Subject: Overhead crate carriages for our greenhouses

We run solar greenhouses for contract growers, and our own crew keeps the machines going. Pickers now carry produce out by hand. We want a battery-driven carriage that runs on an overhead tube rail and carries crates on a platform below it. We'd take 300 sets a year.

The payload is 100 kg in two crates, each 600 x 400 mm and 320 mm high. Pickers load carelessly, so 100 mm off the middle mustn't jam it. Nothing that travels may be wider than 500 mm or longer than 900 mm. Crates should stand 450 to 700 mm above the path.

The rail is 38 x 2 mm round steel tube, 2.2 m above the path at its centre. It hangs from roof trusses 400 mm above that, whose clamps take M8 rod. Rows are 1.6 m apart. Each set includes the U-turn between two rows and the first metre of rail down each. Rows fall up to 1 in 50.

We need at least 4.5 km/h on the straights and 3 km on a charge. Keep to 24 V and a 250 W motor, which suit our chargers and test gear. It must stop within 1 m from full speed, stop by itself for a person or the rail's end, and have a stop button. Pickers send it from its own panel or by remote from 100 m.

The houses are damp and drip, at 0 to 45 °C. Two people must be able to lift the carriage with its battery, so 25 kg at most without the platform. Worn parts must come off with ordinary hand tools.

You have, we understand, the usual farm-machinery maker's shop: foundry and plastics suppliers, machining, sheet metal, forging, welding, coating and electronics assembly.

The designer's answer:

## What has to be moved and stopped

I estimate the drive bogie at 9.2 kg, the idler bogie at 4.7, the beam at 5.5, the battery at 2.2, and platform and chains at 5.6. With 100 kg of produce, 127 kg moves. The slope takes 127 x 9.81 / 50 = 25 N. If rolling takes 5 % of the weight, that adds 62 N, so the drive needs about 90 N steadily. Stopping from 1.48 m/s within 1 m needs 127 x 1.48² / 2 = 139 N, plus the slope.

## Getting past the hangers

The rail must hang from above, and the wheels must pass its hangers. A one-piece grooved wheel needs hangers that reach round its side. Even 35 mm of offset under one 620 N bogie gives 22 N m, or about 430 MPa in an 8 mm rod. So the hangers come straight down on the tube's crown, and each wheel is split into a pair with a 26 mm gap. The hanger ends in a 4 mm flat lug, which leaves 11 mm to each wheel's face and 8.4 mm to the heads of the driven wheels' screws. The bogie housings have a slot along the roof for the same reason.

The price is that only the hanging load keeps the carriage upright. It can roll 13 degrees on a straight before a wheel meets a lug.

## Following an 800 mm bend

Rows 1.6 m apart fix the bend's radius at 800 mm. Wheels fixed to the beam, 293 mm each side of its middle, would stand 21 degrees askew to the tube. I therefore put two swivelling bogies under the rail's control. They settle at about 21 and 20 degrees on the bend, and stops at 35 degrees leave room for running on and off.

At full speed the load would swing out by atan(1.48² / 0.8 / 9.81) = 16 degrees, more than the carriage can roll. Bends are taken at half speed, which gives 4 degrees.

## Grip on a round, damp tube

The treads are hollow and bear 57 degrees from the crown. This wedging multiplies the grip by 1 / cos 57° = 1.84. The drive bogie carries about 650 N, so braking at 290 N needs a friction of 290 / (650 x 1.84) = 0.24. With one axle driven it would need 0.49, too much for a wet tube, so all four wheels of that bogie are driven.

The driven wheels have TPU tyres, nearly 5 mm thick at the contact, on aluminium hubs. The idler wheels are solid acetal. Two keeper rollers below the tube stop each bogie lifting.

## From the motor to the rail

A 250 W motor 100 mm in diameter won't fit between the wheels, where the rail runs. Under the tube it has 10 mm of room. An 11-tooth sprocket drives 42 teeth on a cross shaft, and a chain on each side takes both axles round at equal speed.

The wheels roll on a radius of 30 - 19 cos 57° = 19.7 mm. At 2,750 rpm that gives 1.48 m/s, or 5.3 km/h. The rated 0.87 N m gives 0.87 x 3.82 x 0.9 / 0.0197 = 152 N against the 90 N needed. The spring-applied brake of 1.5 N m gives 290 N and falls in when the power goes. Motor and chain idlers sit in slots, which tension the chains.

## Hanging the beam on its swivels

A shouldered S355 pin, welded into each bogie's base, runs in a bronze bush. The beam rests on a 17 x 30 x 9 mm thrust bearing, held by a thick washer and an M12 lock nut. Braking acts 181 mm above the bush, which puts up to 52 N m into the 16.9 mm journal: 52,000 / 474 = 110 MPa.

The beam's skin is 1 mm sheet, to keep the carriage liftable. The forces go through a 3 mm bulkhead at each end, which holds both the swivel and the eye bolts. These lie only 43 mm apart along the beam, so the skin carries little. Two ribs stiffen the shelf where the stop slot weakens it.

## Keeping the crates level

Side by side, two crates would be 800 mm wide; end to end, 1,200 mm long. They are stacked. A rigid frame down to the platform would act on the load's middle, 1.31 m below the rail. Braking would then take about 228 x 1.31 / 0.586 = 510 N off a bogie that carries 600 N. Four chains let the load swing instead.

The chains lean inward towards the beam. At rest their links clear the top of the upper crate by about 6 mm; when the load swings along the rail, they lean against it. The deck lies inside its four eyes, so a load on it can't tip it. With the load 100 mm off centre, a 20 x 20 x 1.5 mm side tube sees 75 N m, about 130 MPa.

## Rail, stays and end stops

The bend is one rolled tube with straight tails. Thick sleeves join it to the legs, 100 mm deep in each tube. The longest span, round a quarter of the bend, is 1.3 m. Taken as straight, with both bogies at the worst place on it, it sees 620 x (1.297 - 0.293)² / (2 x 1.297) = 241 N m, or 125 MPa; the curve adds twist, which must still be worked out. Six leaning stays take drive, brake and swing forces. A full-speed blow on a buffer under power may reach 2.1 kN and 217 MPa in a stay. S235 would leave a margin of only 235 / 217 = 1.08, so the stays are of S355, which gives 355 / 217 = 1.6. Each leg ends in a bolted collar, a buffer and a plate that the carriage's radar can see.

## Electrics that fail to a stop

With the motor at its rated 14 A and the controls at 0.7 A, a 24 V 12 Ah pack lasts 12 / 14.7 = 0.82 h. The stop button cuts the whole control supply: the bridge floats, the contactor opens and the brake falls in. A radar looks out from each end of the beam. A photoelectric switch in each bogie counts hangers, and the close pair at a splice marks the bend.

Motor cable and switch lead rise through a grommet 64 mm from the swivel, and swing in an arc slot in the housing's floor. The radio receiver, on 5 V, has a four-way plug, because the sensors' three-way ones carry 24 V.

## Making 300 sets

Press tools or castings wouldn't earn their cost at 300 sets. Sheet pieces are laser cut and folded, so they have straight bends and reliefs at the corners. Raw edges would cut hands and leads, so every piece is deburred before it is folded. The beam is welded and powder coated. Axles, pins, hubs and bearing housings are turned. Only the tyre has a mould. Rail and platform are made from stock tube and galvanised, so the platform's tubes have open ends or vents. Motor, chains, sprockets, bearings, sensors and fittings are bought.

## Building and mending

Each bogie is built up from its base: cheeks from both sides, then (on the driven one) motor and chains, then the housing. The pins go down into the beam, and bearing, washer and nut go on from below through a 40 mm hole. The carriage runs on to the bend before the legs are spliced.

For repair, an end stop comes off with one bolt, its buffer slides off after it, and the carriage runs off the rail. A driven wheel then comes off its axle with one hexagon screw, its bearings left in place. Each bogie cover has three screws.

## Checked against the brief

- Payload of 100 kg in two crates: not shown yet. Rail and deck see 125 and 130 MPa, against the 235 of S235, but the rail's twist comes on top. A proof load is to follow, which must also show that the swinging chains don't shift the upper crate. Each set has two 25 mm straps with cam buckles, 2.5 m long, which tie both crates to the deck, so that neither can fall. They run under the side tubes, between the bars, and over the upper crate: 2 x 640 + 400 + 450 = 2,130 mm round.
- Load 100 mm off centre: to be tested. I estimate 6 degrees of roll, against 13 on a straight. On the bend the outward swing can make it 10; inward, a cover's lip meets a hanger at 9.5.
- Size: met, 786 mm long over the platform's plugs and 456 mm wide over its eye bolts.
- Crate height: met, 571 mm above the path.
- Tube, row spacing and truss: met. The hangers' M8 thread spans 384 to 434 mm above the rail's centre.
- Speed: met, 5.3 km/h at the motor's rating.
- 24 V and 250 W: met. The client must be asked whether its chargers suit a lithium pack, which takes 29.4 V through a port fused at 5 A.
- Slope of 1 in 50: met by calculation, with 152 N of pull against about 90 N; the 62 N assumed for rolling is to be measured.
- Range of 3 km: met by calculation, about 4.3 km at rated current and full speed; bends shorten it.
- Stopping within 1 m: 127 x 1.48² / (2 x 290) = 0.48 m on the level, to be tested on a wet rail.
- Stopping for people: missed. The radars look out 1.98 m above the path, over most people's heads, so each end of the platform needs a sensor too. Its kind, its place and its lead down the swinging chains must be worked out, and it must be shown that it sees a person early enough, as the load swings on after the carriage has stopped.
- Stopping for rail ends, and the remote at 100 m: to be tested. The receiver is rated for 200 m.
- Panel and stop button: missed as yet. Both are fitted, but 1.98 m above the path, and whether short pickers can read and reach them there is to be tested. A second stop button and the sending keys must hang at chest height; their box, its lead and a place clear of the swinging load must be worked out.
- Damp, 0 to 45 °C: to be tested. Wheel and shaft bearings are sealed, but the swivels' thrust bearings are only packed with grease, the housings stay open at their slots, and the lid's gasket is unproven.
- Mass: about 22 kg with battery, to be weighed. The whole set, with rail and platform, is specified at 41.1 kg.
- Hand tools: met. Loose bearings would need a press, so spare axles and cross shafts come with bearings and housings fitted, and idler wheels with their bearings. For the swivel bushes each set has an M12 draw bolt with a 20 mm disc and a sleeve. A bush pressed in 0.05 mm oversize is held at about 46 MPa; with a friction of 0.15 it takes 46 x π x 21 x 18 x 0.15 = 8,200 N to draw, or 0.2 x 0.012 x 8,200 = 20 N m on the nut.

Some weak spots stay open. Grooved wheels scrub on a tube, so tyres are wear parts, and their contact pressure is untested and must be worked out. The control board's two-way plugs are alike: the coil's lead in the meter's socket would close the contactor without precharge, though the stop button would still open it. The coil must get a plug with a number of ways that no other has, such as five. The motor bridge's switching needs checking on an oscilloscope.

One is graver still. The full-speed blow of 2.1 kN on a buffer bends the swivel pins harder than braking does, with up to 2,100 x 181 / 474 = 800 MPa, over twice what S355 bears. Thicker pins, with bushes and bearings to suit, or softer buffers must be worked out and tested.

The crate straps and the draw bolt, with its disc and sleeve, are packed loose with each set and aren't in the model.

Open points, none of them in the model that follows:

- Release waits for the platform's sensors, the low stop button and keys, the pins or buffers, the coil's plug, the sums for the rail's twist and the tyres' pressure, and the client's answer on chargers.
- It waits too for the tests named above.

design.py (build123d, millimetres) builds the pieces and their assembly, and ends with product, the parts list, where each made piece names the folder of its shop programs. Its other words: bodies: what moves as one, the first standing still; joins: how the copies of a body hold; joints: a tree, each at 0 in the pose drawn; stops: copies that meet at the end of a range; loops: pins that close a linkage; couples: gears, screws, belts and cables; cables: drawn only; order: each copy with the way it comes from, and how far; show: about six seconds of the product at work; stands: false if it is held, hung or bolted down; mounted: what a wall, door or bench holds; carries: the load of its use; yearly: how many are made in a year; spec: the ratings, loads, sizes and flows of such a product; drives: what moves each axis; tools: tool points with their payload; tolerances: datums, sizes and fits that matter, by piece. Part 1 of 4:

FILE: design.py
"""Greenhouse rail carriage: two swivelling bogies on a hung tube carry a beam, and the beam carries a crate platform on chains."""
import math

from build123d import *


# Rail: a U-bend at the end of two rows. Its legs run on down the rows; here they end after one length, with their stops
RAIL_D, RAIL_WALL, BEND_R, TAIL_L, LEG_L, RAIL_TURN = 38, 2, 800, 200, 1000, 17
HANGER_D, HANGER_L, TAIL_HANGER, LEG_HANGERS = 8, 380, 40, (160, 780)
HANGER_THREAD_L = 50  # M8; it goes through a clamp on the roof truss, whose nuts level the rail
LUG_T, LUG_FOOT, LUG_HEAD, LUG_TOE, LUG_H, LUG_SLOT = 4, 60, 24, 8, 55, 20  # the flat of a hanger, which passes between the wheels
STAY_FOOT, STAY_BEND_R, STAY_LEAN = 16, 16, 30  # sway braces, aimed at the lug's head and clamped to the truss like the hangers
SPLICE_D, SPLICE_WALL, SPLICE_L, SPLICE_SCREWS = 33, 4.5, 200, (20, 80)
COLLAR_D, COLLAR_WALL, COLLAR_L, COLLAR_Y, TARGET_W, TARGET_DROP = 45, 3, 40, 955, 70, 260  # end stop
BUFFER_D, BUFFER_L, BUFFER_GRIP = 56, 120, 0.6

# Beam: x along it, z from its underside
BEAM_L, BEAM_W, BEAM_H, BEAM_Z = 740, 160, 102, 1376
SHEET, THIN, PLATE = 1, 0.8, 3  # skins, covers, brackets; each is bent on a radius of its own thickness
SEAM_X, SEAM_GAP, LIP_W, CORNER_GAP, RELIEF = 271, 0.4, 15, 0.2, 1.5
SWIVEL_X, SWIVEL_RANGE = 293, 35
STOP_R, STOP_D, STOP_SLOT = 42, 8, 9
ACCESS_D, GROMMET_D, GROMMET_AT, DRAIN_D, DRAINS = 40, 20, (SWIVEL_X, 64), 6, [(-350, 0), (-245, 0), (0, 25), (245, 0), (350, 0)]
WEB_X, WEB_WINDOW, WEB_SHOULDER = 263, (104, 52), 84  # bulkhead
SHELF_END, SHELF_W, SHELF_TIP_W, EAR_END, EAR_W = 368, 92, 56, 238, 26
RIB_H = 22  # under the shelf, on both sides of the swivel's boss
WEB_TIE_AT, LOOM_RISE = (64, 46), 8  # a cable tie on each leg of the web
STIFFENER, STIFFENER_WALL, STIFFENER_L, STIFFENER_X = 15, 1, 150, 220
EYE_X, EYE_Y = 250, 66
LID_L, LID_T = 558, 1.2  # it laps the hoods
GASKET, GASKET_OPENING, GASKET_CORNER, GASKET_T, GASKET_SQUEEZE = (557, 156), (542, 132), 3, 3, 0.9
LID_SCREWS = [(x, y) for x in (-252, -126, 0, 126, 252) for y in (-72, 72)]
HANDLE_X, HANDLE_L, HANDLE_H, HANDLE_PITCH = 120, 84, 10, 70
STOP_BUTTON_AT, STOP_BUTTON_HOLE = (0, 53), 16
RADAR_PITCH, RADAR_LEAD_HOLE = 60, 10

# Control panel: places from its middle
PANEL_AT, PANEL_L, PANEL_H = (-102, 51), 166, 100
PANEL_SCREWS = [(x, y) for x in (-74, 74) for y in (-41, 41)]
PANEL_WINDOWS = [(128, 78), (150, 58)]
METER_AT, METER_HOLE = (-51, 9), (37, 20)
KNOBS_AT, KNOB_HOLE, TICK_R, TICK, TICK_ANGLES = [(-11, 9), (22, 9)], 8, 10, (2.5, 0.3, 0.3), range(-45, 226, 45)
ROCKER_AT, ROCKER_HOLE = (57, 9), (19, 23)
ANTENNA_AT, ANTENNA_HOLE, ANTENNA_L, ANTENNA_LEAN = (-56, -11), 6.5, 153, 4
LAMP_AT, LAMP_HOLE = (-23, -19), 5.5
BUTTONS_AT, BUTTON_HOLE = [(-7, -19), (7, -19), (21, -19)], 10.5
CHARGE_AT, CHARGE_HOLE = (57, -19), 12

# Electrics
BOARD_T, BOARD_HOLE, BOARD_CORNER = 1.6, 3.2, 2
CONTROL_AT, CONTROL_SIZE, CONTROL_SCREWS, SPACER_L = (-2, 0), (96, 72), (88, 64), 14
CONTROL_SOCKETS = {  # ways, place on the board, angle
    "supply": (2, (-42, 13), 90), "coil": (2, (-42, 1), 90), "meter": (2, (42, 13), 90),
    "right switch": (3, (-34, 27), 0), "right radar": (3, (-22.5, 27), 0),
    "receiver": (4, (-10, 27), 0),  # one way is empty: the 5 V plug is too wide for the sensors' 24 V sockets
    "left radar": (3, (21, 27), 0), "left switch": (3, (33, 27), 0), "drive": (6, (6, 27), 0)}
SOCKET_PITCH, SOCKET_H, POT_LUG, POT_LUG_AT = 2.5, 10, (2.1, 1.8), (4.4, -0.5)
DRIVE_AT, DRIVE_SIZE, DRIVE_SCREWS, STANDOFF_L = (-105, 25), (110, 70), (100, 60), 10
DRIVE_SOCKET_AT, BRAKE_SOCKET_AT, TERMINAL_X, TERMINAL_PITCH, TERMINAL_SIZE = (30, -29), (-39, 27), 47, 9.52, (12.5, 19, 21.5)
BATTERY_X, BATTERY = 135, (190, 90, 75)
STRAP_W, STRAP_TAB, STRAP_FOOT, STRAP_STUD_Y, STRAP_PLAY, PAD_T, PAD_SQUEEZE = 30, 18, 18, 56, 1, 8, 2.5
FUSE_AT, FUSE_PITCH = (-8, 0), 52
CONTACTOR_AT, CONTACTOR_PITCH = (-8, 49), 42
RECEIVER_AT, RECEIVER_PITCH = (-107, -32), 56
FOOT_T = 2  # the mounting ears of bought units

# Bogie: x outboard from the housing's middle, y across the rail, z from the rail's centre
BOX_L, BOX_W, BOX_H, BOX_TOP, NECK_H = 212, 175, 218, 67, 20
SLOT_W, SLOT_LIP, SLOT_PLAY, ROUND_HOLE, HEX_HOLE = 48, 11, 0.7, 70, 76
WALL_FLANGE, FLOOR_FLANGE, FLOOR_LAP = 17, 19, 15
LABEL, LABEL_T, LABEL_Z = (170, 160), 0.5, -49
SWIVEL_OUT, NECK_D = 33, 25
FLOOR_Z = BOX_TOP - BOX_H
COVER_SCREWS = [(-98, FLOOR_Z + BOX_H / 2), (98, FLOOR_Z + BOX_H / 2), (0, FLOOR_Z + 10)]
LEAD_SLOT_R, LEAD_SLOT_W = 65, 22  # an arc on each side of the neck, in which the leads swing; the spare one drains

# Running gear
CHEEK_Y, CHEEK_T, CHEEK_FRONT, CHEEK_BACK, CHEEK_TOP, CHEEK_WAIST, CHEEK_FOOT = 44, 5, 102, -82, 60, -46, -136
BASE_T, BASE_BEND_R, BASE_ENDS, BASE_TOP, BASE_BOLTS, TONGUE_END, TONGUE_W = 5, 7.5, (8, 86), -114, [(20, -124), (74, -124)], -86, 36
FLOOR_SCREWS, GUIDES_AT, GUIDE_RISE, GUIDE_BORE = [(-77, -9), (-77, 9)], [(SWIVEL_OUT, -102), (-45, -10)], 26, 14
AXLE_Z, TIE_Z = 30, -32
DRIVE_AXLES, IDLER_AXLES = [(-25, AXLE_Z), (75, AXLE_Z)], [(-55, AXLE_Z), (75, AXLE_Z)]
DRIVE_TIES, IDLER_TIES = [(14, TIE_Z), (88, TIE_Z)], [(x, TIE_Z) for x, _ in IDLER_AXLES]
TIE_D, TIE_SPIGOT, TIE_SPIGOT_L, TIE_TAP, KEEPER_D = 14, 10, 4, 16, 22
CROSS_AT, MOTOR_AT, TENSIONER_AT, SWITCHES_AT, SWITCH_D = (47, -60), (-39, -79), (25, 45), [(-68, 40), (10, 40)], 12
MOTOR_D, MOTOR_L, MOTOR_PCD, MOTOR_PILOT, MOTOR_SHAFT, MOTOR_FLAT, ADJUST, BRAKE_D, BRAKE_L = 100, 84, 80, 26, 8, 3, 3, 70, 42
# Along an axle, from the rail's centre outward. The two wheels of a pair leave a gap in which the hangers pass at up to 13 degrees of roll
WHEEL_Y, WHEEL_BACK, WHEEL_D, GROOVE_R, CONTACT_ANGLE = 13, 24.5, 48, 20, 57  # the tread is hollow, and bears at this angle from the tube's crown
TYRE_SINK, IDLER_SINK, TYRE_DRAFT = 0.05, -0.13, 0.2  # on a straight; the bend's skew adds up to 0.15. The tyres are drawn round where the load flattens them
HUB_NOSE, HUB_D, HUB_CONE, HUB_SEAT, HUB_END, HUB_RECESS = 24, 45, (17, 23), 16, 27, 19
ANCHORS, ANCHOR_D, ANCHOR_HEAD, ANCHOR_PCD = 6, 3, 5, 31
SHAFT_D, HEAD_D, HEAD_L, SPACER_D, SPACER_W, END_TAP, END_SHORT = 15, 19, 2, 20, 3, 12, 0.5
SLIP, CROSS_PLAY = 0.04, 0.15
BEARING_D, BEARING_W, BEARING_RING, SEAT_FIT, JOURNAL_FIT = 32, 9, 20.4, 0.02, 0.01  # 6002-2RS in an N7 seat, on a k6 journal
SEAT_D, SEAT_MOUTH, SEAT_LIP_D, FLANGE_D, FLANGE_T, FLANGE_PCD = 38, 25.5, 28, 56, 6, 48
CLIP_D, CLIP_T, CLIP_GROOVE = 33.7, 1.2, 1.3  # DIN 472 for a 32 mm bore
SMALL_BORE, SMALL_D, SMALL_W, SMALL_RING, SMALL_FIT = 8, 22, 7, 12.5, 0.08  # 608-2RS, pressed into acetal
BOLT_HOLE, BOLT_SLEEVE_D, BOLT_SLEEVE_L, IDLER_BOSS, IDLER_WEB_BORE = 8.5, 12, 5, 34, 18
KEY_W, KEY_L, KEY_DEPTH, KEYWAY_R = 5, 10, 3, 9.8  # DIN 6885
PITCH, ROLLER_D, TOOTH_W, CHAIN_INSIDE, CHAIN_W, CHAIN_H = 6.35, 3.3, 2.8, 3.2, 7.6, 5.8  # ISO 04C bush chain
SPROCKET_W, MOTOR_TEETH, LARGE_TEETH, WHEEL_TEETH, TENSIONER_TEETH, MOTOR_LINKS, SIDE_LINKS = 12, 11, 42, 18, 16, 56, 68
TENSIONER_EASE, TENSIONER_TAKE_UP = 2, 12  # up and down; down takes up two links, 3 % of the chain
BEARING_Y = HUB_END + HEAD_L
LIP_Y = BEARING_Y + 2 * BEARING_W
SPROCKET_Y = LIP_Y + SPACER_W
CHEEK_OUT = CHEEK_Y + CHEEK_T
BASE_Z = FLOOR_Z + SHEET

# Swivel
PIN_D, PIN_HEAD_D, PIN_HEAD_T, PIN_THREAD, PIN_PITCH, PIN_THREAD_L, PIN_PLAY = 17, 34, 4, 12, 1.75, 24, 0.6
BOSS_D, BOSS_L, BOSS_SPIGOT, BOSS_RECESS = 36, 22, 27, 1.5
BUSH_D, BUSH_L, BUSH_FLANGE_D, BUSH_FLANGE_T = 21, 18, 26, 2
BUSH_PRESS, BUSH_PLAY = 0.05, 0.1  # pressing it in takes up 0.04 of the play
THRUST_D, THRUST_H, THRUST_RING = 30, 9, 2.7  # 51103
SWIVEL_WASHER_T = 6
SHELF_Z = BEAM_H - SHEET
THRUST_Z = SHELF_Z - BOSS_L + BOSS_RECESS - THRUST_H
NUT_Z = THRUST_Z - SWIVEL_WASHER_T

# Load gear
EYE_R, EYE_WIRE, EYE_RISE, EYE_SHANK, LONG_SHANK = 10.5, 5, 17, 13, 30
HOOK_L, HOOK_WIRE, HOOK_SMALL, HOOK_LARGE = 57, 5, 6.5, 11.5  # on the wire's centre line
LINK_PITCH, LINK_WIRE, LINK_R, LINK_SEAT, LINK_PLAY = 19, 4, 6, 0.3, 0.15
LINKS = 63
CRATE, CRATE_PLAY = (600, 400), 10  # ISO 3394; two of them, 320 high, stack between the chains
DECK_EYE_X, DECK_L, DECK_BARS, TUBE, TUBE_WALL, VENT_D, VENT_INSET = 370, 780, (-270, -135, 0, 135, 270), 20, 1.5, 10, 20
SLEEVE_D, SLEEVE_L = 10, 20

CLEAR = {3: 3.4, 4: 4.5, 5: 5.5, 6: 6.6, 8: 9}  # holes for screws
CLINCH_HOLE = {3: 4.2, 4: 5.4}
BREAK = 0.5  # lead-in chamfer

# Drive: 24 V 250 W motor with a spring-applied brake
MOTOR_RPM, MOTOR_NM, MOTOR_PEAK_NM, BRAKE_NM, CHAIN_EFFICIENCY, PAYLOAD_KG = 2750, 0.87, 1.55, 1.5, 0.9, 100
VOLTS, MOTOR_AMPS, COIL_OHMS, BRAKE_OHMS = 24, 14, 320, 58

UP = (Align.CENTER, Align.CENTER, Align.MIN)
DOWN = (Align.CENTER, Align.CENTER, Align.MAX)


# ---------------------------------------------------------------- sketch helpers

def outline(*corners):
    """A face through corners (x, y), or (x, y, radius) where one is rounded."""
    spots, runs = [Vector(*c[:2]) for c in corners], []
    for k, corner in enumerate(corners):
        here = spots[k]
        if len(corner) < 3 or not corner[2]:
            runs.append([here])
            continue
        back, on = (spots[k - 1] - here).normalized(), (spots[(k + 1) % len(spots)] - here).normalized()
        half = math.acos(back.dot(on)) / 2
        cut = corner[2] / math.tan(half)
        runs.append([here + back * cut, here + (back + on).normalized() * corner[2] * (1 / math.sin(half) - 1), here + on * cut])
    edges = []
    for run, following in zip(runs, runs[1:] + runs[:1]):
        if len(run) == 3:
            edges.append(Edge.make_three_point_arc(*run))
        if (following[0] - run[-1]).length > 1e-6:
            edges.append(Edge.make_line(run[-1], following[0]))
    face = Face(Wire(edges))
    return face if face.normal_at().Z > 0 else -face


def mirrored(*corners):
    """Corners on the +y side, followed by their mirror images on the way back."""
    return [*corners, *[(c[0], -c[1], *c[2:]) for c in reversed(corners)]]


def folded(t, *corners, radius=None):
    """The section of sheet with square bends; the metal lies to the left of the corners."""
    spots, r = [Vector(*c) for c in corners], radius or t
    ways = [(b - a).normalized() for a, b in zip(spots, spots[1:])]
    lefts = [Vector(-w.Y, w.X) * t for w in ways]
    near, far = [tuple(spots[0])[:2]], [tuple(spots[0] + lefts[0])[:2]]
    for k in range(1, len(ways)):
        turns_left = ways[k - 1].cross(ways[k]).Z > 0
        near.append((*tuple(spots[k])[:2], r + t if turns_left else r))
        far.append((*tuple(spots[k] + lefts[k - 1] + lefts[k])[:2], r if turns_left else r + t))
    return outline(*near, tuple(spots[-1])[:2], tuple(spots[-1] + lefts[-1])[:2], *reversed(far))


def section(*corners):
    """Half the section of a turned piece, from corners (radius, z)."""
    return Plane.XZ * outline(*corners)


def polar(radius, degrees, centre=(0, 0)):
    return centre[0] + radius * math.cos(math.radians(degrees)), centre[1] + radius * math.sin(math.radians(degrees))


def grid(size, centre=(0, 0)):
    return [(centre[0] + i * size[0] / 2, centre[1] + j * size[1] / 2) for i in (-1, 1) for j in (-1, 1)]


def holes(d, places):
    """Round faces of diameter d at the places, from which holes are cut."""
    return [Pos(*place) * Face(Wire.make_circle(d / 2)) for place in places]


def arc_slot(centre, radius, middle, half, width):
    with BuildSketch(mode=Mode.PRIVATE) as slot:
        with BuildLine():
            arc = CenterArc(centre, radius, middle - half, 2 * half)
        SlotArc(arc, width)
    return slot.sketch


def stop_slot(width, beyond=0):
    """The arc in which a bogie's stop pin runs."""
    return arc_slot((SWIVEL_X, 0), STOP_R, 0, SWIVEL_RANGE - math.degrees((STOP_SLOT - STOP_D) / 2 / STOP_R) + beyond, width)


# ---------------------------------------------------------------- rail

BEND_HOLES = [(x, TAIL_L - y) for x in (-BEND_R, BEND_R) for y in SPLICE_SCREWS]
STRAIGHT_HOLES = [(0, y) for y in SPLICE_SCREWS]
SPLICE_HOLES = [(0, side * y) for side in (-1, 1) for y in SPLICE_SCREWS]
STOP_BOLT_Y = COLLAR_Y + COLLAR_L / 2


def make_rail_bend():
    """Half a circle with a straight tail at each end, which takes the splice."""
    with BuildPart() as rail:
        with BuildSketch(Plane.XZ) as ring:
            with Locations((-BEND_R, 0)):
                Circle(RAIL_D / 2)
                Circle(RAIL_D / 2 - RAIL_WALL, mode=Mode.SUBTRACT)
        revolve(axis=Axis.Z, revolution_arc=180)
        for shift in (0, 2 * BEND_R):
            extrude(Pos(shift, 0, 0) * ring.sketch, TAIL_L, dir=(0, 1, 0))
        extrude(holes(CLEAR[6], BEND_HOLES), RAIL_D, mode=Mode.SUBTRACT)
    return rail.part


def make_rail_straight():
    with BuildPart() as rail:
        with BuildSketch(Plane.XZ):
            Circle(RAIL_D / 2)
            Circle(RAIL_D / 2 - RAIL_WALL, mode=Mode.SUBTRACT)
        extrude(amount=-LEG_L)
        extrude(holes(CLEAR[6], STRAIGHT_HOLES), RAIL_D, mode=Mode.SUBTRACT)
        extrude(holes(CLEAR[8], [(0, STOP_BOLT_Y)]), RAIL_D, both=True, mode=Mode.SUBTRACT)
    return rail.part


def make_rail_splice():
    """A thick sleeve, three bores deep in each tube; four screws draw both crowns level on it."""
    with BuildPart() as splice:
        Cylinder(SPLICE_D / 2, SPLICE_L, rotation=(90, 0, 0))
        Cylinder(SPLICE_D / 2 - SPLICE_WALL, SPLICE_L, rotation=(90, 0, 0), mode=Mode.SUBTRACT)
        extrude(holes(6, SPLICE_HOLES), SPLICE_D, mode=Mode.SUBTRACT)
    return splice.part


def make_hanger_lug():
    """Stands along the rail's crown, y upward; the rod is welded into its slot."""
    half = [(LUG_FOOT / 2, 0), (LUG_FOOT / 2, LUG_TOE, 3), (LUG_HEAD / 2, LUG_H, 3), (HANGER_D / 2 + 0.15, LUG_H), (HANGER_D / 2 + 0.15, LUG_H - LUG_SLOT)]
    with BuildPart() as lug:
        with BuildSketch():
            add(outline(*half, *[(-c[0], *c[1:]) for c in reversed(half)]))
        extrude(amount=LUG_T)
    return lug.part


def make_hanger():
    with BuildPart() as hanger:
        Cylinder(HANGER_D / 2, HANGER_L, align=UP)
    return hanger.part


STAY_RISE = HANGER_L - LUG_SLOT - STAY_FOOT - (STAY_BEND_R + HANGER_D / 2) * math.sin(math.radians(STAY_LEAN))  # its tip ends level with the hangers'
STAY_SLANT = round(STAY_RISE / math.cos(math.radians(STAY_LEAN)), 1)


def make_stay():
    """Its foot is welded along a hanger, above the lug; it leans toward +x."""
    centre = (STAY_BEND_R, STAY_FOOT)
    with BuildPart() as stay:
        with BuildLine(Plane.XZ):
            Line((0, 0), (0, STAY_FOOT))
            CenterArc(centre, STAY_BEND_R, 180, -STAY_LEAN)
            PolarLine(polar(STAY_BEND_R, 180 - STAY_LEAN, centre), STAY_SLANT, 90 - STAY_LEAN)
        with BuildSketch():
            Circle(HANGER_D / 2)
        sweep()
    return stay.part


COLLAR_BORE = COLLAR_D - 2 * COLLAR_WALL


def make_stop_collar():
    """Bolted through the rail; the bolt lies along y."""
    with BuildPart() as collar:
        Cylinder(COLLAR_D / 2, COLLAR_L, align=UP)
        Cylinder(COLLAR_BORE / 2, COLLAR_L, align=UP, mode=Mode.SUBTRACT)
        with Locations((0, 0, COLLAR_L / 2)):
            Cylinder(CLEAR[8] / 2, COLLAR_D + 2, rotation=(90, 0, 0), mode=Mode.SUBTRACT)
    return collar.part


def make_stop_plate():
    """Backs the buffer, and hangs down into the radar's view."""
    with BuildPart() as plate:
        with BuildSketch():
            add(outline((-TARGET_W / 2, -TARGET_DROP, 10), (TARGET_W / 2, -TARGET_DROP, 10), (TARGET_W / 2, TARGET_W / 2, 25), (-TARGET_W / 2, TARGET_W / 2, 25)))
            Circle(COLLAR_BORE / 2, mode=Mode.SUBTRACT)
        extrude(amount=PLATE)
    return plate.part


# ---------------------------------------------------------------- beam

STRAP_STUDS = [(BATTERY_X, y) for y in (-STRAP_STUD_Y, STRAP_STUD_Y)]
UNIT_STUDS = [(at[0] + side * pitch / 2, at[1]) for at, pitch in ((FUSE_AT, FUSE_PITCH), (CONTACTOR_AT, CONTACTOR_PITCH), (RECEIVER_AT, RECEIVER_PITCH)) for side in (-1, 1)]
TROUGH_END = SEAM_X - SEAM_GAP
WALL_Y = BEAM_W / 2 - SHEET


def make_beam_trough():
    """Floor, front, back and two lips; the floor runs on under the end hoods."""
    half, tongue_end = BEAM_W / 2, BEAM_L / 2 - SHEET - CORNER_GAP
    with BuildPart() as trough:
        extrude(Plane.YZ * folded(SHEET, (LIP_W - half, BEAM_H), (-half, BEAM_H), (-half, 0), (half, 0), (half, BEAM_H), (half - LIP_W, BEAM_H)), TROUGH_END, both=True)
        with BuildSketch():
            Rectangle(2 * tongue_end, BEAM_W - 4 * SHEET)
            with Locations(*[(side * (tongue_end + TROUGH_END + RELIEF) / 2, 0) for side in (-1, 1)]):
                Rectangle(tongue_end - TROUGH_END - RELIEF, 2 * WALL_Y)
        extrude(amount=SHEET)
        with BuildSketch():
            add(holes(ACCESS_D, [(-SWIVEL_X, 0), (SWIVEL_X, 0)]))
            add(holes(CLEAR[6], grid((2 * EYE_X, 2 * EYE_Y))))
            add(holes(4, STRAP_STUDS + UNIT_STUDS))
            add(holes(CLINCH_HOLE[3], grid(DRIVE_SCREWS, DRIVE_AT)))
            add(holes(DRAIN_D, DRAINS))
        extrude(amount=SHEET, mode=Mode.SUBTRACT)
        with BuildSketch(Plane.XZ.offset(half)):
            with Locations(PANEL_AT):
                for window in PANEL_WINDOWS:
                    RectangleRounded(*window, 3)
            add(holes(CLINCH_HOLE[3], [(PANEL_AT[0] + x, PANEL_AT[1] + y) for x, y in PANEL_SCREWS]))
            add(holes(STOP_BUTTON_HOLE, [STOP_BUTTON_AT]))
        extrude(amount=-SHEET, mode=Mode.SUBTRACT)
        with BuildSketch(Plane.XY.offset(BEAM_H)):
            add(holes(CLINCH_HOLE[4], LID_SCREWS))
        extrude(amount=-SHEET, mode=Mode.SUBTRACT)
    return trough.part


def end_hood(side):
    """Top, front, back and end of the beam round a swivel; side says where the bogie's lead goes in."""
    half, end = BEAM_W / 2, BEAM_L / 2
    with BuildPart() as hood:
        extrude(Plane.YZ.offset(SEAM_X) * folded(SHEET, (half, 0), (half, BEAM_H), (-half, BEAM_H), (-half, 0)), end - SEAM_X - 2 * SHEET - RELIEF)
        extrude(Plane.XZ * folded(SHEET, (end, 0), (end, BEAM_H), (SEAM_X, BEAM_H)), half - 2 * SHEET - RELIEF, both=True)
        reach = BEAM_H - 2 * SHEET - RELIEF
        with Locations(*[((SEAM_X + end - SHEET - CORNER_GAP) / 2, y * (half - SHEET / 2), 0) for y in (-1, 1)]):
            Box(end - SHEET - CORNER_GAP - SEAM_X, SHEET, reach, align=UP)
        with Locations((end - SHEET / 2, 0, 0)):
            Box(SHEET, 2 * WALL_Y, reach, align=UP)
        with BuildSketch(Plane.XY.offset(BEAM_H)):
            add(holes(BUSH_FLANGE_D + 2, [(SWIVEL_X, 0)]))
            add(holes(GROMMET_D, [(GROMMET_AT[0], side * GROMMET_AT[1])]))
            add(stop_slot(STOP_SLOT + 2, 1))
        extrude(amount=-SHEET, mode=Mode.SUBTRACT)
        with BuildSketch(Plane.YZ.offset(end)):
            add(holes(RADAR_LEAD_HOLE, [(0, BEAM_H / 2)]))
            add(holes(CLINCH_HOLE[3], [(y * RADAR_PITCH / 2, BEAM_H / 2) for y in (-1, 1)]))
        extrude(amount=-SHEET, mode=Mode.SUBTRACT)
    return hood.part


def make_right_end_hood():
    return end_hood(1)


def make_left_end_hood():
    return end_hood(-1)


def make_bulkhead():
    """A Z of plate: its shelf spans from the web to the hood's end and hangs on the swivel, its two ears carry the eye bolts."""
    root, foot = SHELF_Z - 2 * PLATE - RELIEF, SHEET + 2 * PLATE
    with BuildPart() as bulkhead:
        with BuildSketch(Plane.YZ.offset(WEB_X)):
            y, ear = WALL_Y - CORNER_GAP, EYE_Y - EAR_W / 2 - 2
            right = [(ear, foot), (ear + EAR_W, foot), (ear + EAR_W, foot + PLATE), (y, foot + 2 * PLATE), (y, WEB_SHOULDER), (SHELF_W / 2, root)]
            add(outline(*right, *[(-a, b) for a, b in reversed(right)], (-ear, foot + PLATE), (ear, foot + PLATE)))
            with Locations((0, BEAM_H / 2 - 2)):
                RectangleRounded(*WEB_WINDOW, 10, mode=Mode.SUBTRACT)
            add(holes(CLEAR[6], [(side * WEB_TIE_AT[0], WEB_TIE_AT[1]) for side in (-1, 1)]), mode=Mode.SUBTRACT)
        extrude(amount=PLATE)
        shelf_root = WEB_X + 4 * PLATE
        extrude(Plane.XZ * folded(PLATE, (shelf_root, SHELF_Z), (WEB_X, SHELF_Z), (WEB_X, root)), SHELF_W / 2, both=True)
        with BuildSketch(Plane.XY.offset(SHELF_Z)):
            add(outline(*mirrored((shelf_root, SHELF_W / 2), (SWIVEL_X + STOP_R, SHELF_W / 2), (SHELF_END, SHELF_TIP_W / 2, 5))))
            add(holes(BOSS_SPIGOT + 0.2, [(SWIVEL_X, 0)]), mode=Mode.SUBTRACT)
            add(stop_slot(STOP_SLOT), mode=Mode.SUBTRACT)
        extrude(amount=-PLATE)
        for side in (-1, 1):
            extrude(Plane.XZ.offset(side * (ear + EAR_W / 2)) * folded(PLATE, (EAR_END, SHEET), (WEB_X + PLATE, SHEET), (WEB_X + PLATE, foot + 1)), EAR_W / 2, both=True)
        with BuildSketch(Plane.XY.offset(SHEET)):
            add(holes(CLEAR[6], [(EYE_X, -EYE_Y), (EYE_X, EYE_Y)]))
        extrude(amount=PLATE, mode=Mode.SUBTRACT)
    return bulkhead.part


RIB_L = BEAM_L / 2 - SHEET - WEB_X - PLATE
RIB_NOTCH, RIB_NOTCH_H = (SWIVEL_X + 29, SWIVEL_X + 46), 6  # for the tip of the stop pin


def make_shelf_rib():
    """Welded to web, boss, shelf and the hood's end, y upward; it takes the drive's pitching moment past the stop slot."""
    start, end = (x - WEB_X - PLATE for x in RIB_NOTCH)
    with BuildPart() as rib:
        with BuildSketch():
            add(outline((0, -RIB_H), (RIB_L, -RIB_H), (RIB_L, 0), (end + 3, 0), (end, -RIB_NOTCH_H, 5), (start, -RIB_NOTCH_H, 5), (start - 3, 0), (PLATE, 0), (0, -PLATE)))
        extrude(amount=PLATE)
    return rib.part


def make_swivel_boss():
    """Welded under the bulkhead's shelf; z = 0 is its lower end, where the thrust bearing sits."""
    r, bore, shoulder, recess = BOSS_D / 2, BUSH_D / 2, BOSS_L - PLATE, THRUST_D / 2 + 0.1
    with BuildPart() as boss:
        revolve(section((recess, 0), (r - BREAK, 0), (r, BREAK), (r, shoulder), (BOSS_SPIGOT / 2, shoulder), (BOSS_SPIGOT / 2, BOSS_L - BREAK), (BOSS_SPIGOT / 2 - BREAK, BOSS_L),
                        (bore + BREAK, BOSS_L), (bore, BOSS_L - BREAK), (bore, BOSS_RECESS), (recess, BOSS_RECESS)), Axis.Z)
    return boss.part


def make_swivel_bush():
    r, bore = (BUSH_D + BUSH_PRESS) / 2, PIN_D / 2
    with BuildPart() as bush:
        revolve(section((bore, -BUSH_L), (r - BREAK, -BUSH_L), (r, BREAK - BUSH_L), (r, 0), (BUSH_FLANGE_D / 2, 0), (BUSH_FLANGE_D / 2, BUSH_FLANGE_T),
                        (bore + BREAK, BUSH_FLANGE_T), (bore, BUSH_FLANGE_T - BREAK)), Axis.Z)
    return bush.part


def square_tube(size, wall, length):
    with BuildSketch(Plane.YZ, mode=Mode.PRIVATE) as ring:
        RectangleRounded(size, size, 2 * wall)
        RectangleRounded(size - 2 * wall, size - 2 * wall, wall, mode=Mode.SUBTRACT)
    return extrude(ring.sketch, length / 2, both=True, mode=Mode.PRIVATE)


def make_stiffener():
    """Lies across the floor, beside the eye bolts."""
    with BuildPart() as tube:
        add(square_tube(STIFFENER, STIFFENER_WALL, STIFFENER_L))
    return tube.part


def make_lid():
    with BuildPart() as lid:
        with BuildSketch():
            RectangleRounded(LID_L, BEAM_W - 2 * SHEET, 2)
            add(holes(CLEAR[4], LID_SCREWS + [(HANDLE_X + side * HANDLE_PITCH / 2, 0) for side in (-1, 1)]), mode=Mode.SUBTRACT)
        extrude(amount=LID_T)
    return lid.part


def make_lid_gasket():
    """A frame of closed-cell sponge, on the trough's lips and across both hoods."""
    with BuildPart() as gasket:
        with BuildSketch():
            RectangleRounded(*GASKET, GASKET_CORNER)
            RectangleRounded(*GASKET_OPENING, GASKET_CORNER, mode=Mode.SUBTRACT)
            add(holes(CLINCH_HOLE[4], LID_SCREWS), mode=Mode.SUBTRACT)
        extrude(amount=GASKET_T)
    return gasket.part


CONTROL_POSTS = grid(CONTROL_SCREWS, CONTROL_AT)


def make_control_panel():
    with BuildPart() as panel:
        with BuildSketch():
            RectangleRounded(PANEL_L, PANEL_H, 1.5)
            for d, places in ((CLEAR[3], PANEL_SCREWS + CONTROL_POSTS), (KNOB_HOLE, KNOBS_AT), (BUTTON_HOLE, BUTTONS_AT), (LAMP_HOLE, [LAMP_AT]), (ANTENNA_HOLE, [ANTENNA_AT]), (CHARGE_HOLE, [CHARGE_AT])):
                add(holes(d, places), mode=Mode.SUBTRACT)
            for place, size in ((METER_AT, METER_HOLE), (ROCKER_AT, ROCKER_HOLE)):
                with Locations(place):
                    Rectangle(*size, mode=Mode.SUBTRACT)
        extrude(amount=SHEET)
        with BuildSketch(Plane.XY.offset(SHEET)):
            with Locations(*KNOBS_AT):
                with Locations(*[Location(polar(TICK_R, angle), angle) for angle in TICK_ANGLES]):
                    Rectangle(*TICK[:2])
        extrude(amount=-TICK[2], mode=Mode.SUBTRACT)
    return panel.part


STRAP_H = BATTERY[2] + PAD_T - PAD_SQUEEZE + SHEET


def make_battery_strap():
    """A hat over the pack, with a tab against each of its ends."""
    x, y = BATTERY[0] / 2 + STRAP_PLAY + SHEET, BATTERY[1] / 2 + STRAP_PLAY
    with BuildPart() as strap:
        extrude(Plane.YZ * folded(SHEET, (-y - STRAP_FOOT, 0), (-y, 0), (-y, STRAP_H - SHEET), (y, STRAP_H - SHEET), (y, 0), (y + STRAP_FOOT, 0)), STRAP_W / 2, both=True)
        extrude(Plane.XZ * folded(SHEET, (x, STRAP_H - STRAP_TAB), (x, STRAP_H), (-x, STRAP_H), (-x, STRAP_H - STRAP_TAB)), STRAP_W / 3, both=True)
        with BuildSketch():
            add(holes(CLEAR[4] + 0.5, [(0, -STRAP_STUD_Y), (0, STRAP_STUD_Y)]))
        extrude(amount=SHEET, mode=Mode.SUBTRACT)
    return strap.part


def make_battery_pad():
    """Sponge rubber, squeezed by the strap."""
    with BuildPart() as pad:
        with BuildSketch():
            RectangleRounded(STRAP_W, BATTERY[1] - 10, 2)
        extrude(amount=PAD_T)
    return pad.part


def bare_board(size, screws, lugs=()):
    with BuildPart() as board:
        with BuildSketch():
            RectangleRounded(*size, BOARD_CORNER)
            add(holes(BOARD_HOLE, grid(screws)), mode=Mode.SUBTRACT)
            for lug in lugs:
                with Locations(lug):
                    SlotOverall(*POT_LUG, rotation=90, mode=Mode.SUBTRACT)
        extrude(amount=BOARD_T)
    return board.part


def behind(at):
    """A place on the panel, on the control board, which faces the other way."""
    return CONTROL_AT[0] - at[0], at[1] - CONTROL_AT[1]


def make_control_board():
    return bare_board(CONTROL_SIZE, CONTROL_SCREWS, [(x + side * POT_LUG_AT[0], y + POT_LUG_AT[1]) for x, y in map(behind, KNOBS_AT) for side in (-1, 1)])


def make_drive_board():
    return bare_board(DRIVE_SIZE, DRIVE_SCREWS)


# ---------------------------------------------------------------- bogie housing

INSIDE_Y = BOX_W / 2 - THIN


def make_housing_floor():
    """A shallow tray: the end walls are spot welded to its short flanges, the covers screwed to its long ones."""
    x = BOX_L / 2 - SHEET
    with BuildPart() as floor:
        extrude(Plane.XZ * folded(SHEET, (-x, FLOOR_LAP), (-x, 0), (x, 0), (x, FLOOR_LAP)), INSIDE_Y - 2 * SHEET - RELIEF, both=True)
        extrude(Plane.YZ * folded(SHEET, (-INSIDE_Y, FLOOR_FLANGE), (-INSIDE_Y, 0), (INSIDE_Y, 0), (INSIDE_Y, FLOOR_FLANGE)), BOX_L / 2 - WALL_FLANGE - BREAK, both=True)
        with BuildSketch():
            add(holes(NECK_D + 1, [(SWIVEL_OUT, 0)]))
            add(holes(CLEAR[STOP_D], [(SWIVEL_OUT + STOP_R, 0)]))
            add(holes(CLEAR[3] + 0.6, FLOOR_SCREWS))
            add([arc_slot((SWIVEL_OUT, 0), LEAD_SLOT_R, middle, SWIVEL_RANGE, LEAD_SLOT_W) for middle in (-90, 90)])
        extrude(amount=SHEET, mode=Mode.SUBTRACT)
        with BuildSketch(Plane.XZ):
            add(holes(CLINCH_HOLE[4], [(COVER_SCREWS[2][0], COVER_SCREWS[2][1] - FLOOR_Z)]))
        extrude(amount=INSIDE_Y, both=True, mode=Mode.SUBTRACT)
    return floor.part


def end_wall(opening):
    """A channel with a keyhole: the rail passes through the opening, the hangers through the slot above it."""
    x, top, slot = BOX_L / 2, BOX_TOP - THIN - CORNER_GAP, SLOT_W / 2 + THIN + SLOT_PLAY
    with BuildPart() as wall:
        extrude(Plane.XY.offset(FLOOR_Z) * folded(SHEET, (x - WALL_FLANGE, -INSIDE_Y), (x, -INSIDE_Y), (x, INSIDE_Y), (x - WALL_FLANGE, INSIDE_Y)), top - FLOOR_Z - SHEET)
        with BuildSketch(Plane.YZ.offset(x)):
            for side in (-1, 1):
                add(outline((side * slot, top - SHEET), (side * (INSIDE_Y - 3 * SHEET), top - SHEET), (side * (INSIDE_Y - 4 * SHEET), top), (side * (slot + SHEET), top)))
        extrude(amount=-SHEET)
        with BuildSketch(Plane.YZ.offset(x)):
            add(opening)
            Rectangle(2 * slot, BOX_TOP, align=(Align.CENTER, Align.MIN))
        extrude(amount=-SHEET, mode=Mode.SUBTRACT)
        with BuildSketch(Plane.XZ):
            add(holes(CLINCH_HOLE[4], COVER_SCREWS[1:2]))
        extrude(amount=INSIDE_Y, both=True, mode=Mode.SUBTRACT)
    return wall.part


def make_drive_end_wall():
    return end_wall(outline(*[(*polar(HEX_HOLE / 2, 60 * k), 2) for k in range(6)]))


def make_idler_end_wall():
    return end_wall(holes(ROUND_HOLE, [(0, 0)]))


def make_bogie_cover():
    """One side and half the roof, with a lip down into the hanger slot."""
    with BuildPart() as cover:
        extrude(Plane.YZ * folded(THIN, (BOX_W / 2, FLOOR_Z), (BOX_W / 2, BOX_TOP), (SLOT_W / 2, BOX_TOP), (SLOT_W / 2, BOX_TOP - SLOT_LIP)), BOX_L / 2, both=True)
        with BuildSketch(Plane.XZ):
            add(holes(CLEAR[4] + 0.5, COVER_SCREWS))
        extrude(amount=BOX_W / 2, both=True, mode=Mode.SUBTRACT)
    return cover.part


def make_warning_label():
    with BuildPart() as label:
        with BuildSketch():
            RectangleRounded(*LABEL, 1)
        extrude(amount=LABEL_T)
    return label.part


# ---------------------------------------------------------------- bogie frame

def make_bogie_base():
    """A channel between the cheeks, with a tongue that steadies the housing."""
    y, (start, end) = CHEEK_Y, BASE_ENDS
    with BuildPart() as base:
        extrude(Plane.YZ.offset(start) * folded(BASE_T, (-y, BASE_TOP), (-y, BASE_Z), (y, BASE_Z), (y, BASE_TOP), radius=BASE_BEND_R), end - start)
        with BuildSketch(Plane.XY.offset(BASE_Z)):
            add(outline(*mirrored((start, TONGUE_W / 2 + 8), (start - 8, TONGUE_W / 2), (TONGUE_END, TONGUE_W / 2, 6))))
        extrude(amount=BASE_T)
        with BuildSketch(Plane.XY.offset(BASE_Z)):
            add(holes(NECK_D + 0.2, [(SWIVEL_OUT, 0)]))
            add(holes(CLEAR[STOP_D], [(SWIVEL_OUT + STOP_R, 0)]))
            add(holes(3, FLOOR_SCREWS))
            with Locations(((start + TONGUE_END) / 2, 0)):
                SlotOverall(60, TONGUE_W / 2 + 2)
        extrude(amount=BASE_T, mode=Mode.SUBTRACT)
        with BuildSketch(Plane.XZ):
            add(holes(CLEAR[6] + 0.4, BASE_BOLTS))
        extrude(amount=y, both=True, mode=Mode.SUBTRACT)
    return base.part


PIN_Z = BEAM_H + NECK_H + SHEET + BASE_T  # the underside of the pin's head, above the beam's underside
PIN_NECK_END = SHELF_Z + BUSH_FLANGE_T + PIN_PLAY - PIN_Z
PIN_SHANK_END = THRUST_Z - PIN_Z
PIN_END = PIN_SHANK_END - PIN_THREAD_L


def make_swivel_pin():
    """Head, neck, journal and an M12 end. The lock nut clamps its washer on the journal's shoulder, which sets the play."""
    shank, thread = (PIN_D - BUSH_PLAY) / 2, PIN_THREAD / 2
    with BuildPart() as pin:
        revolve(section((0, PIN_END), (thread - 1, PIN_END), (thread, PIN_END + 1), (thread, PIN_SHANK_END), (shank - 0.3, PIN_SHANK_END), (shank, PIN_SHANK_END + 1), (shank, PIN_NECK_END),
                        (NECK_D / 2 - BREAK, PIN_NECK_END), (NECK_D / 2, PIN_NECK_END + BREAK), (NECK_D / 2, 0), (PIN_HEAD_D / 2, 0), (PIN_HEAD_D / 2, PIN_HEAD_T), (0, PIN_HEAD_T)), Axis.Z)
    return pin.part


FLANGE_ANGLES = (-90, 30, 150)
MOTOR_BOLTS = [polar(MOTOR_PCD / 2, 45 + 90 * k, MOTOR_AT) for k in range(4)]
DRIVE_SEATS = [*DRIVE_AXLES, CROSS_AT]
HEEL_X, TOE_X = BASE_BOLTS[0][0] - 10, BASE_BOLTS[1][0] + 10


def cheek(edge, bores, windows=(), slots=()):
    """One side plate of a bogie, drawn in the bogie's x and z. bores: (diameter, places); slots: (place, width, angle, travel back, travel on)."""
    with BuildPart() as plate:
        with BuildSketch():
            add(outline(*edge, (HEEL_X, CHEEK_FOOT, 5), (TOE_X, CHEEK_FOOT, 5)))
            for d, places in ((CLEAR[6], BASE_BOLTS), *bores):
                add(holes(d, places), mode=Mode.SUBTRACT)
            for window in windows:
                add(outline(*[(*corner, 6) for corner in window]), mode=Mode.SUBTRACT)
            for place, width, angle, back, on in slots:
                with Locations(polar((on - back) / 2, angle, place)):
                    SlotCenterToCenter(back + on, width, rotation=angle, mode=Mode.SUBTRACT)
        extrude(amount=CHEEK_T)
    return plate.part


DRIVE_EDGE = [(TOE_X, -90, 30), (CHEEK_FRONT, CHEEK_WAIST, 20), (CHEEK_FRONT, CHEEK_TOP, 16), (CHEEK_BACK, CHEEK_TOP, 16)]
DRIVE_BORES = [(SEAT_D, DRIVE_SEATS), (CLEAR[4], [polar(FLANGE_PCD / 2, angle, seat) for seat in DRIVE_SEATS for angle in FLANGE_ANGLES]), (TIE_SPIGOT, DRIVE_TIES)]
TENSIONER_SLOT = (TENSIONER_AT, BOLT_HOLE, -90, TENSIONER_EASE, TENSIONER_TAKE_UP)


def make_drive_cheek():
    """The motor and the chain's idler sit in slots, which tension the chains."""
    edge = [*DRIVE_EDGE, (CHEEK_BACK, -118, 10), (HEEL_X, -118, 8)]
    windows = [[(-72, -22), (-16, -22), (-16, -38), (-72, -38)], [(-73, 2), (-54, 2), (-54, 50), (-73, 50)], [(2, -80), (22, -88), (64, -96), (64, -110), (2, -110)]]
    slots = [TENSIONER_SLOT, (MOTOR_AT, MOTOR_PILOT + 8, 0, ADJUST, ADJUST), *[(place, CLEAR[5], 0, ADJUST, ADJUST) for place in MOTOR_BOLTS]]
    return cheek(edge, [*DRIVE_BORES, (CLEAR[6], GUIDES_AT[1:])], windows, slots)


def make_rear_drive_cheek():
    """Arched over the motor, which so comes out sideways with the frame left whole."""
    arch = MOTOR_D / 2 + ADJUST
    x, z = MOTOR_AT[0] + ADJUST + arch, MOTOR_AT[1] + arch
    edge = [*DRIVE_EDGE, (CHEEK_BACK, z, 10), (x, z, arch), (x, -102, 15), (HEEL_X, -114, 10)]
    return cheek(edge, [*DRIVE_BORES, (CLEAR[6], GUIDES_AT), (SWITCH_D + 0.5, SWITCHES_AT[:1])], slots=[TENSIONER_SLOT])


def make_idler_cheek():
    """The wheels' bolts go straight through it."""
    back, front, top = IDLER_AXLES[0][0] - 16, IDLER_AXLES[1][0] + 16, SWITCHES_AT[1][1] + 14
    edge = [(front, CHEEK_WAIST, 20), (front, top, 16), (back, top, 16), (back, CHEEK_WAIST, 12)]
    windows = [[(-36, -20), (56, -20), (56, 24), (-36, 24)], [(-36, -46), (64, -46), (62, -90), (4, -90)]]
    return cheek(edge, [(BOLT_HOLE, IDLER_AXLES), (TIE_SPIGOT + 0.3, IDLER_TIES), (CLEAR[6], GUIDES_AT[:1]), (SWITCH_D + 0.5, SWITCHES_AT[1:])], windows)


def make_tie_bar():
    """Holds the cheeks together under the rail, against the wedging of the wheels; tapped M6 at each end."""
    spigot, end = (TIE_SPIGOT - SLIP) / 2, CHEEK_Y + TIE_SPIGOT_L
    half = [(0, end - TIE_TAP - 5.5), (2.5, end - TIE_TAP - 4), (2.5, end - TIE_TAP), (3, end - TIE_TAP), (3, end), (spigot - BREAK, end), (spigot, end - BREAK), (spigot, CHEEK_Y), (TIE_D / 2, CHEEK_Y)]
    with BuildPart() as bar:
        revolve(section(*half, *[(r, -z) for r, z in reversed(half)]), Axis.Z)
    return bar.part


KEEPER_L, KEEPER_BORE = 2 * CHEEK_Y - 1.5, TIE_D + 0.5


def make_keeper_roller():
    """Runs on a tie bar just under the rail, so that the bogie can't lift."""
    r, end = KEEPER_D / 2, KEEPER_L / 2
    with BuildPart() as roller:
        revolve(section((KEEPER_BORE / 2, -end), (r - BREAK, -end), (r, BREAK - end), (r, end - BREAK), (r - BREAK, end), (KEEPER_BORE / 2, end)), Axis.Z)
    return roller.part


# ---------------------------------------------------------------- running gear; z is the distance from the rail's centre

def make_bearing_housing():
    r, pilot, bore, flange = SEAT_D / 2, (SEAT_D - SLIP) / 2, (BEARING_D - SEAT_FIT) / 2, CHEEK_Y - FLANGE_T
    with BuildPart() as housing:
        revolve(section((bore + BREAK, SEAT_MOUTH), (r - BREAK, SEAT_MOUTH), (r, SEAT_MOUTH + BREAK), (r, flange), (FLANGE_D / 2, flange), (FLANGE_D / 2, CHEEK_Y), (pilot, CHEEK_Y),
                        (pilot, SPROCKET_Y - BREAK), (pilot - BREAK, SPROCKET_Y), (SEAT_LIP_D / 2, SPROCKET_Y), (SEAT_LIP_D / 2, LIP_Y), (bore, LIP_Y), (bore, SEAT_MOUTH + BREAK)), Axis.Z)
        with Locations((0, 0, BEARING_Y)):
            Cylinder(CLIP_D / 2, CLIP_GROOVE, align=DOWN, mode=Mode.SUBTRACT)
        with BuildSketch(Plane.XY.offset(flange)):
            add(holes(4, [polar(FLANGE_PCD / 2, angle) for angle in FLANGE_ANGLES]))
        extrude(amount=FLANGE_T, mode=Mode.SUBTRACT)
    return housing.part


JOURNAL_D = SHAFT_D + JOURNAL_FIT


def tapped_tip(end):
    """Corners from a hub's seat to the M6 hole in a shaft's end."""
    seat = (SHAFT_D - SLIP) / 2
    return [(seat, end - BREAK), (seat - BREAK, end), (3, end), (3, end - END_TAP), (2.5, end - END_TAP), (2.5, end - END_TAP - 4), (0, end - END_TAP - 5.5)]


def shaft_end(end, journal_end):
    """Corners from a bearing journal over the sprocket seat to a shaft's end."""
    return [(JOURNAL_D / 2, journal_end), ((SHAFT_D - SLIP) / 2, journal_end + 1), *tapped_tip(end)]


def keyways(middles):
    """Pockets for parallel keys, toward +x."""
    with BuildSketch(Plane.YZ.offset(SHAFT_D / 2 - KEY_DEPTH), mode=Mode.PRIVATE) as pockets:
        with Locations(*[(0, z) for z in middles]):
            SlotOverall(KEY_L, KEY_W, rotation=90)
    return pockets.sketch


WHEEL_KEY_Y = (HUB_SEAT + HUB_END) / 2
SPROCKET_KEY_Y = SPROCKET_Y + KEY_L / 2 + END_SHORT
DRIVE_AXLE_NOSE, DRIVE_AXLE_END = HUB_SEAT + END_SHORT, SPROCKET_Y + SPROCKET_W - END_SHORT
AXLE_KEYS = [WHEEL_KEY_Y - KEY_W, WHEEL_KEY_Y, SPROCKET_KEY_Y]  # the wheel's keyway runs out at the nose
CROSS_SHOULDER = LIP_Y - BEARING_W - CROSS_PLAY
CROSS_ENDS = (-(DRIVE_AXLE_END - CROSS_PLAY), DRIVE_AXLE_END + SPROCKET_W - CROSS_PLAY)
CROSS_KEYS = [CROSS_PLAY - SPROCKET_KEY_Y, SPROCKET_KEY_Y - CROSS_PLAY, SPROCKET_KEY_Y + SPROCKET_W - CROSS_PLAY]

def make_drive_axle():
    """The wheel slides on to the nose, where one screw clamps it to the collar: it is changed with the bearings left in."""
    nose = [(r, -z) for r, z in reversed(tapped_tip(-DRIVE_AXLE_NOSE))]
    collar = [((SHAFT_D - SLIP) / 2, HUB_END), (HEAD_D / 2, HUB_END), (HEAD_D / 2, BEARING_Y), (JOURNAL_D / 2, BEARING_Y)]
    with BuildPart() as axle:
        revolve(section(*nose, *collar, *shaft_end(DRIVE_AXLE_END, LIP_Y)), Axis.Z)
        extrude(keyways(AXLE_KEYS), KEY_DEPTH + 1, mode=Mode.SUBTRACT)
    return axle.part


def cross_shaft_corners(end):
    return [(HEAD_D / 2, CROSS_SHOULDER), (JOURNAL_D / 2, CROSS_SHOULDER), *shaft_end(abs(end), CROSS_SHOULDER + BEARING_W)]


def make_cross_shaft():
    """Takes the motor's chain at one end, and drives the wheels of both sides."""
    with BuildPart() as shaft:
        revolve(section(*cross_shaft_corners(CROSS_ENDS[1]), *[(r, -z) for r, z in reversed(cross_shaft_corners(CROSS_ENDS[0]))]), Axis.Z)
        extrude(keyways(CROSS_KEYS), KEY_DEPTH + 1, mode=Mode.SUBTRACT)
    return shaft.part


SPACER_BORE = SHAFT_D + 0.1


def make_spacer_ring():
    with BuildPart() as ring:
        Cylinder(SPACER_D / 2, SPACER_W, align=UP)
        Cylinder(SPACER_BORE / 2, SPACER_W, align=UP, mode=Mode.SUBTRACT)
    return ring.part


HUB_FACE = [(HUB_NOSE / 2, WHEEL_Y), (HUB_NOSE / 2, HUB_CONE[0]), (HUB_D / 2, HUB_CONE[1]), (HUB_D / 2, WHEEL_BACK)]
ANCHOR_SPOTS = [polar(ANCHOR_PCD / 2, 360 * (k + 0.5) / ANCHORS) for k in range(ANCHORS)]


def make_wheel_hub():
    """The tyre flows through six countersunk holes, which rivet it on and take its torque."""
    bore, sunk = SHAFT_D / 2, (ANCHOR_HEAD - ANCHOR_D) / 2
    with BuildPart() as hub:
        revolve(section(*HUB_FACE, (HUB_NOSE / 2, WHEEL_BACK), (HUB_NOSE / 2, HUB_END), (bore + BREAK, HUB_END), (bore, HUB_END - BREAK), (bore, HUB_SEAT), (HUB_RECESS / 2, HUB_SEAT), (HUB_RECESS / 2, WHEEL_Y)), Axis.Z)
        with Locations((KEYWAY_R / 2, 0, WHEEL_Y)):
            Box(KEYWAY_R, KEY_W, HUB_END - WHEEL_Y, align=UP, mode=Mode.SUBTRACT)
        with Locations(*[(*spot, WHEEL_BACK) for spot in ANCHOR_SPOTS]):
            Cylinder(ANCHOR_D / 2, WHEEL_BACK - WHEEL_Y, align=DOWN, mode=Mode.SUBTRACT)
            Cone(ANCHOR_D / 2, ANCHOR_HEAD / 2, sunk, align=DOWN, mode=Mode.SUBTRACT)
    return hub.part


def groove_centre(sink):
    """The centre (radius, z) of a tread's hollow, which lies a little beyond the tube's."""
    return polar(GROOVE_R - RAIL_D / 2 + sink, -CONTACT_ANGLE, (AXLE_Z, 0))


def wheel_section(sink, *corners):
    """Half the section of a wheel, with the tread hollowed out of its inner corner."""
    with BuildSketch(Plane.XZ, mode=Mode.PRIVATE) as half:
        add(outline(*corners))
        with Locations(groove_centre(sink)):
            Circle(GROOVE_R, mode=Mode.SUBTRACT)
    return half.sketch


def tyre_section(inside):
    return wheel_section(TYRE_SINK, (inside, WHEEL_Y), (WHEEL_D / 2 - TYRE_DRAFT, WHEEL_Y), (WHEEL_D / 2, WHEEL_BACK), (inside, WHEEL_BACK))


def make_tyre():
    """Polyurethane, 5 mm thick where it bears, moulded on its hub."""
    hub = make_wheel_hub()
    with BuildPart() as tyre:
        revolve(tyre_section(HUB_NOSE / 2), Axis.Z)
        add(hub, mode=Mode.SUBTRACT)
    return tyre.part


IDLER_BACK = CHEEK_Y - BOLT_SLEEVE_L
IDLER_BEARINGS = [IDLER_BACK - 2 * SMALL_W - BOLT_SLEEVE_L, IDLER_BACK - SMALL_W]


def make_idler_wheel():
    """Solid acetal on two ball bearings, which seat on a web between them."""
    seat, mouth, web, (first, second) = (SMALL_D - SMALL_FIT) / 2, SMALL_D / 2 + BREAK, IDLER_WEB_BORE / 2, IDLER_BEARINGS
    outside = [(mouth, WHEEL_Y), (WHEEL_D / 2, WHEEL_Y), (WHEEL_D / 2, HUB_CONE[1]), (IDLER_BOSS / 2, second - 2), (IDLER_BOSS / 2, IDLER_BACK - BREAK), (IDLER_BOSS / 2 - BREAK, IDLER_BACK)]
    inside = [(seat + BREAK, IDLER_BACK), (seat, IDLER_BACK - BREAK), (seat, second), (web, second), (web, first + SMALL_W), (seat, first + SMALL_W), (seat, first), (mouth, first - 1)]
    with BuildPart() as wheel:
        revolve(wheel_section(IDLER_SINK, *outside, *inside), Axis.Z)
    return wheel.part


# ---------------------------------------------------------------- platform

DECK_END_L, SLEEVE_HOLE = CRATE[1] + CRATE_PLAY, SLEEVE_D + 0.5
DECK_END_X, DECK_EYE_Y, DECK_BAR_L = (CRATE[0] + CRATE_PLAY + TUBE) / 2, (DECK_END_L + TUBE) / 2, DECK_END_L + 2 * TUBE


def make_platform_side():
    """Rim of a long side, with an eye bolt at each corner. A sleeve goes in from below, so that the nut clamps the top wall and doesn't crush the tube."""
    with BuildPart() as tube:
        add(square_tube(TUBE, TUBE_WALL, DECK_L))
        with Locations((-DECK_EYE_X, 0, 0), (DECK_EYE_X, 0, 0)):
            Cylinder(CLEAR[6] / 2, TUBE, mode=Mode.SUBTRACT)
            Cylinder(SLEEVE_HOLE / 2, TUBE, align=DOWN, mode=Mode.SUBTRACT)
    return tube.part


def make_platform_end():
    """Rim of a short side, vented for the zinc bath."""
    with BuildPart() as tube:
        add(square_tube(TUBE, TUBE_WALL, DECK_END_L))
        with Locations(*[(side * (DECK_END_L / 2 - VENT_INSET), 0, 0) for side in (-1, 1)]):
            Cylinder(VENT_D / 2, TUBE, align=DOWN, mode=Mode.SUBTRACT)
    return tube.part


def make_platform_bar():
    """Welded under both sides, so that the crate stands inside the rim; its ends stay open."""
    with BuildPart() as tube:
        add(square_tube(TUBE, TUBE_WALL, DECK_BAR_L))
    return tube.part


# ---------------------------------------------------------------- bought: fasteners and bearings

def hexagon(across_flats):
    return outline(*[polar(across_flats / math.sqrt(3), 60 * k) for k in range(6)])


def shank_corners(d, length):
    return [(0, -length), (0.39 * d, -length), (d / 2, 0.11 * d - length), (d / 2, 0)]


def make_cap_screw(d, length):
    head, key = {4: (7, 3), 5: (8.5, 4), 6: (10, 5), 8: (13, 6)}[d]
    with BuildPart() as screw:
        revolve(section(*shank_corners(d, length), (head / 2, 0), (head / 2, 0.9 * d), (0.45 * head, d), (0, d)), Axis.Z)
        extrude(Plane.XY.offset(d) * hexagon(key), -0.55 * d, mode=Mode.SUBTRACT)
    return screw.part


def make_hex_screw(d, length):
    across_flats, high = {4: (7, 2.8), 6: (10, 4)}[d]
    with BuildPart() as screw:
        add(make_nut(d, across_flats, high))
        revolve(section(*shank_corners(d, length), (d / 2, high), (0, high)), Axis.Z)
    return screw.part


def make_pan_screw(d, length):
    head, high = {3: (5.6, 2.4), 4: (8, 3.1)}[d]
    with BuildPart() as screw:
        revolve(section(*shank_corners(d, length), (head / 2, 0), (head / 2, high, 0.58 * high), (0, high)), Axis.Z)
        with Locations((0, 0, high)):
            for angle in (0, 90):
                Box(d, 0.2 * d, high / 2, rotation=(0, 0, angle), align=DOWN, mode=Mode.SUBTRACT)
    return screw.part


def make_nut(d, across_flats, high, collar=0):
    """A hexagon nut; with a collar, a nylon-insert nut."""
    r, corner = across_flats / 2, across_flats / math.sqrt(3) + 0.01
    edge = 0.8 * (corner - r)
    with BuildPart() as nut:
        extrude(hexagon(across_flats), high)
        revolve(section((d / 2, 0), (r - 0.01, 0), (corner, edge), (corner, high - edge), (r - 0.01, high), (d / 2, high)), Axis.Z, mode=Mode.INTERSECT)
        if collar:
            revolve(section((d / 2, high), (0.94 * r, high), (0.8 * r, high + collar), (d / 2, high + collar)), Axis.Z)
    return nut.part


def make_washer(bore, outside, thick):
    with BuildPart() as washer:
        Cylinder(outside / 2, thick, align=UP)
        Cylinder(bore / 2, thick, align=UP, mode=Mode.SUBTRACT)
    return washer.part


def make_clinch_nut(d):
    body, high = {3: (6.3, 1.5), 4: (7.9, 2)}[d]
    with BuildPart() as nut:
        revolve(section((d / 2, -0.9), (CLINCH_HOLE[d] / 2, -0.9), (CLINCH_HOLE[d] / 2, 0), (body / 2, 0), (body / 2, high), (d / 2, high)), Axis.Z)
    return nut.part


def make_stud(d, length):
    with BuildPart() as stud:
        revolve(section((0, 0), (d / 2, 0), (d / 2, length - 0.12 * d), (0.39 * d, length), (0, length)), Axis.Z)
    return stud.part


def make_board_spacer():
    with BuildPart() as spacer:
        extrude(hexagon(5), SPACER_L)
        Cylinder(1.5, SPACER_L, align=UP, mode=Mode.SUBTRACT)
    return spacer.part
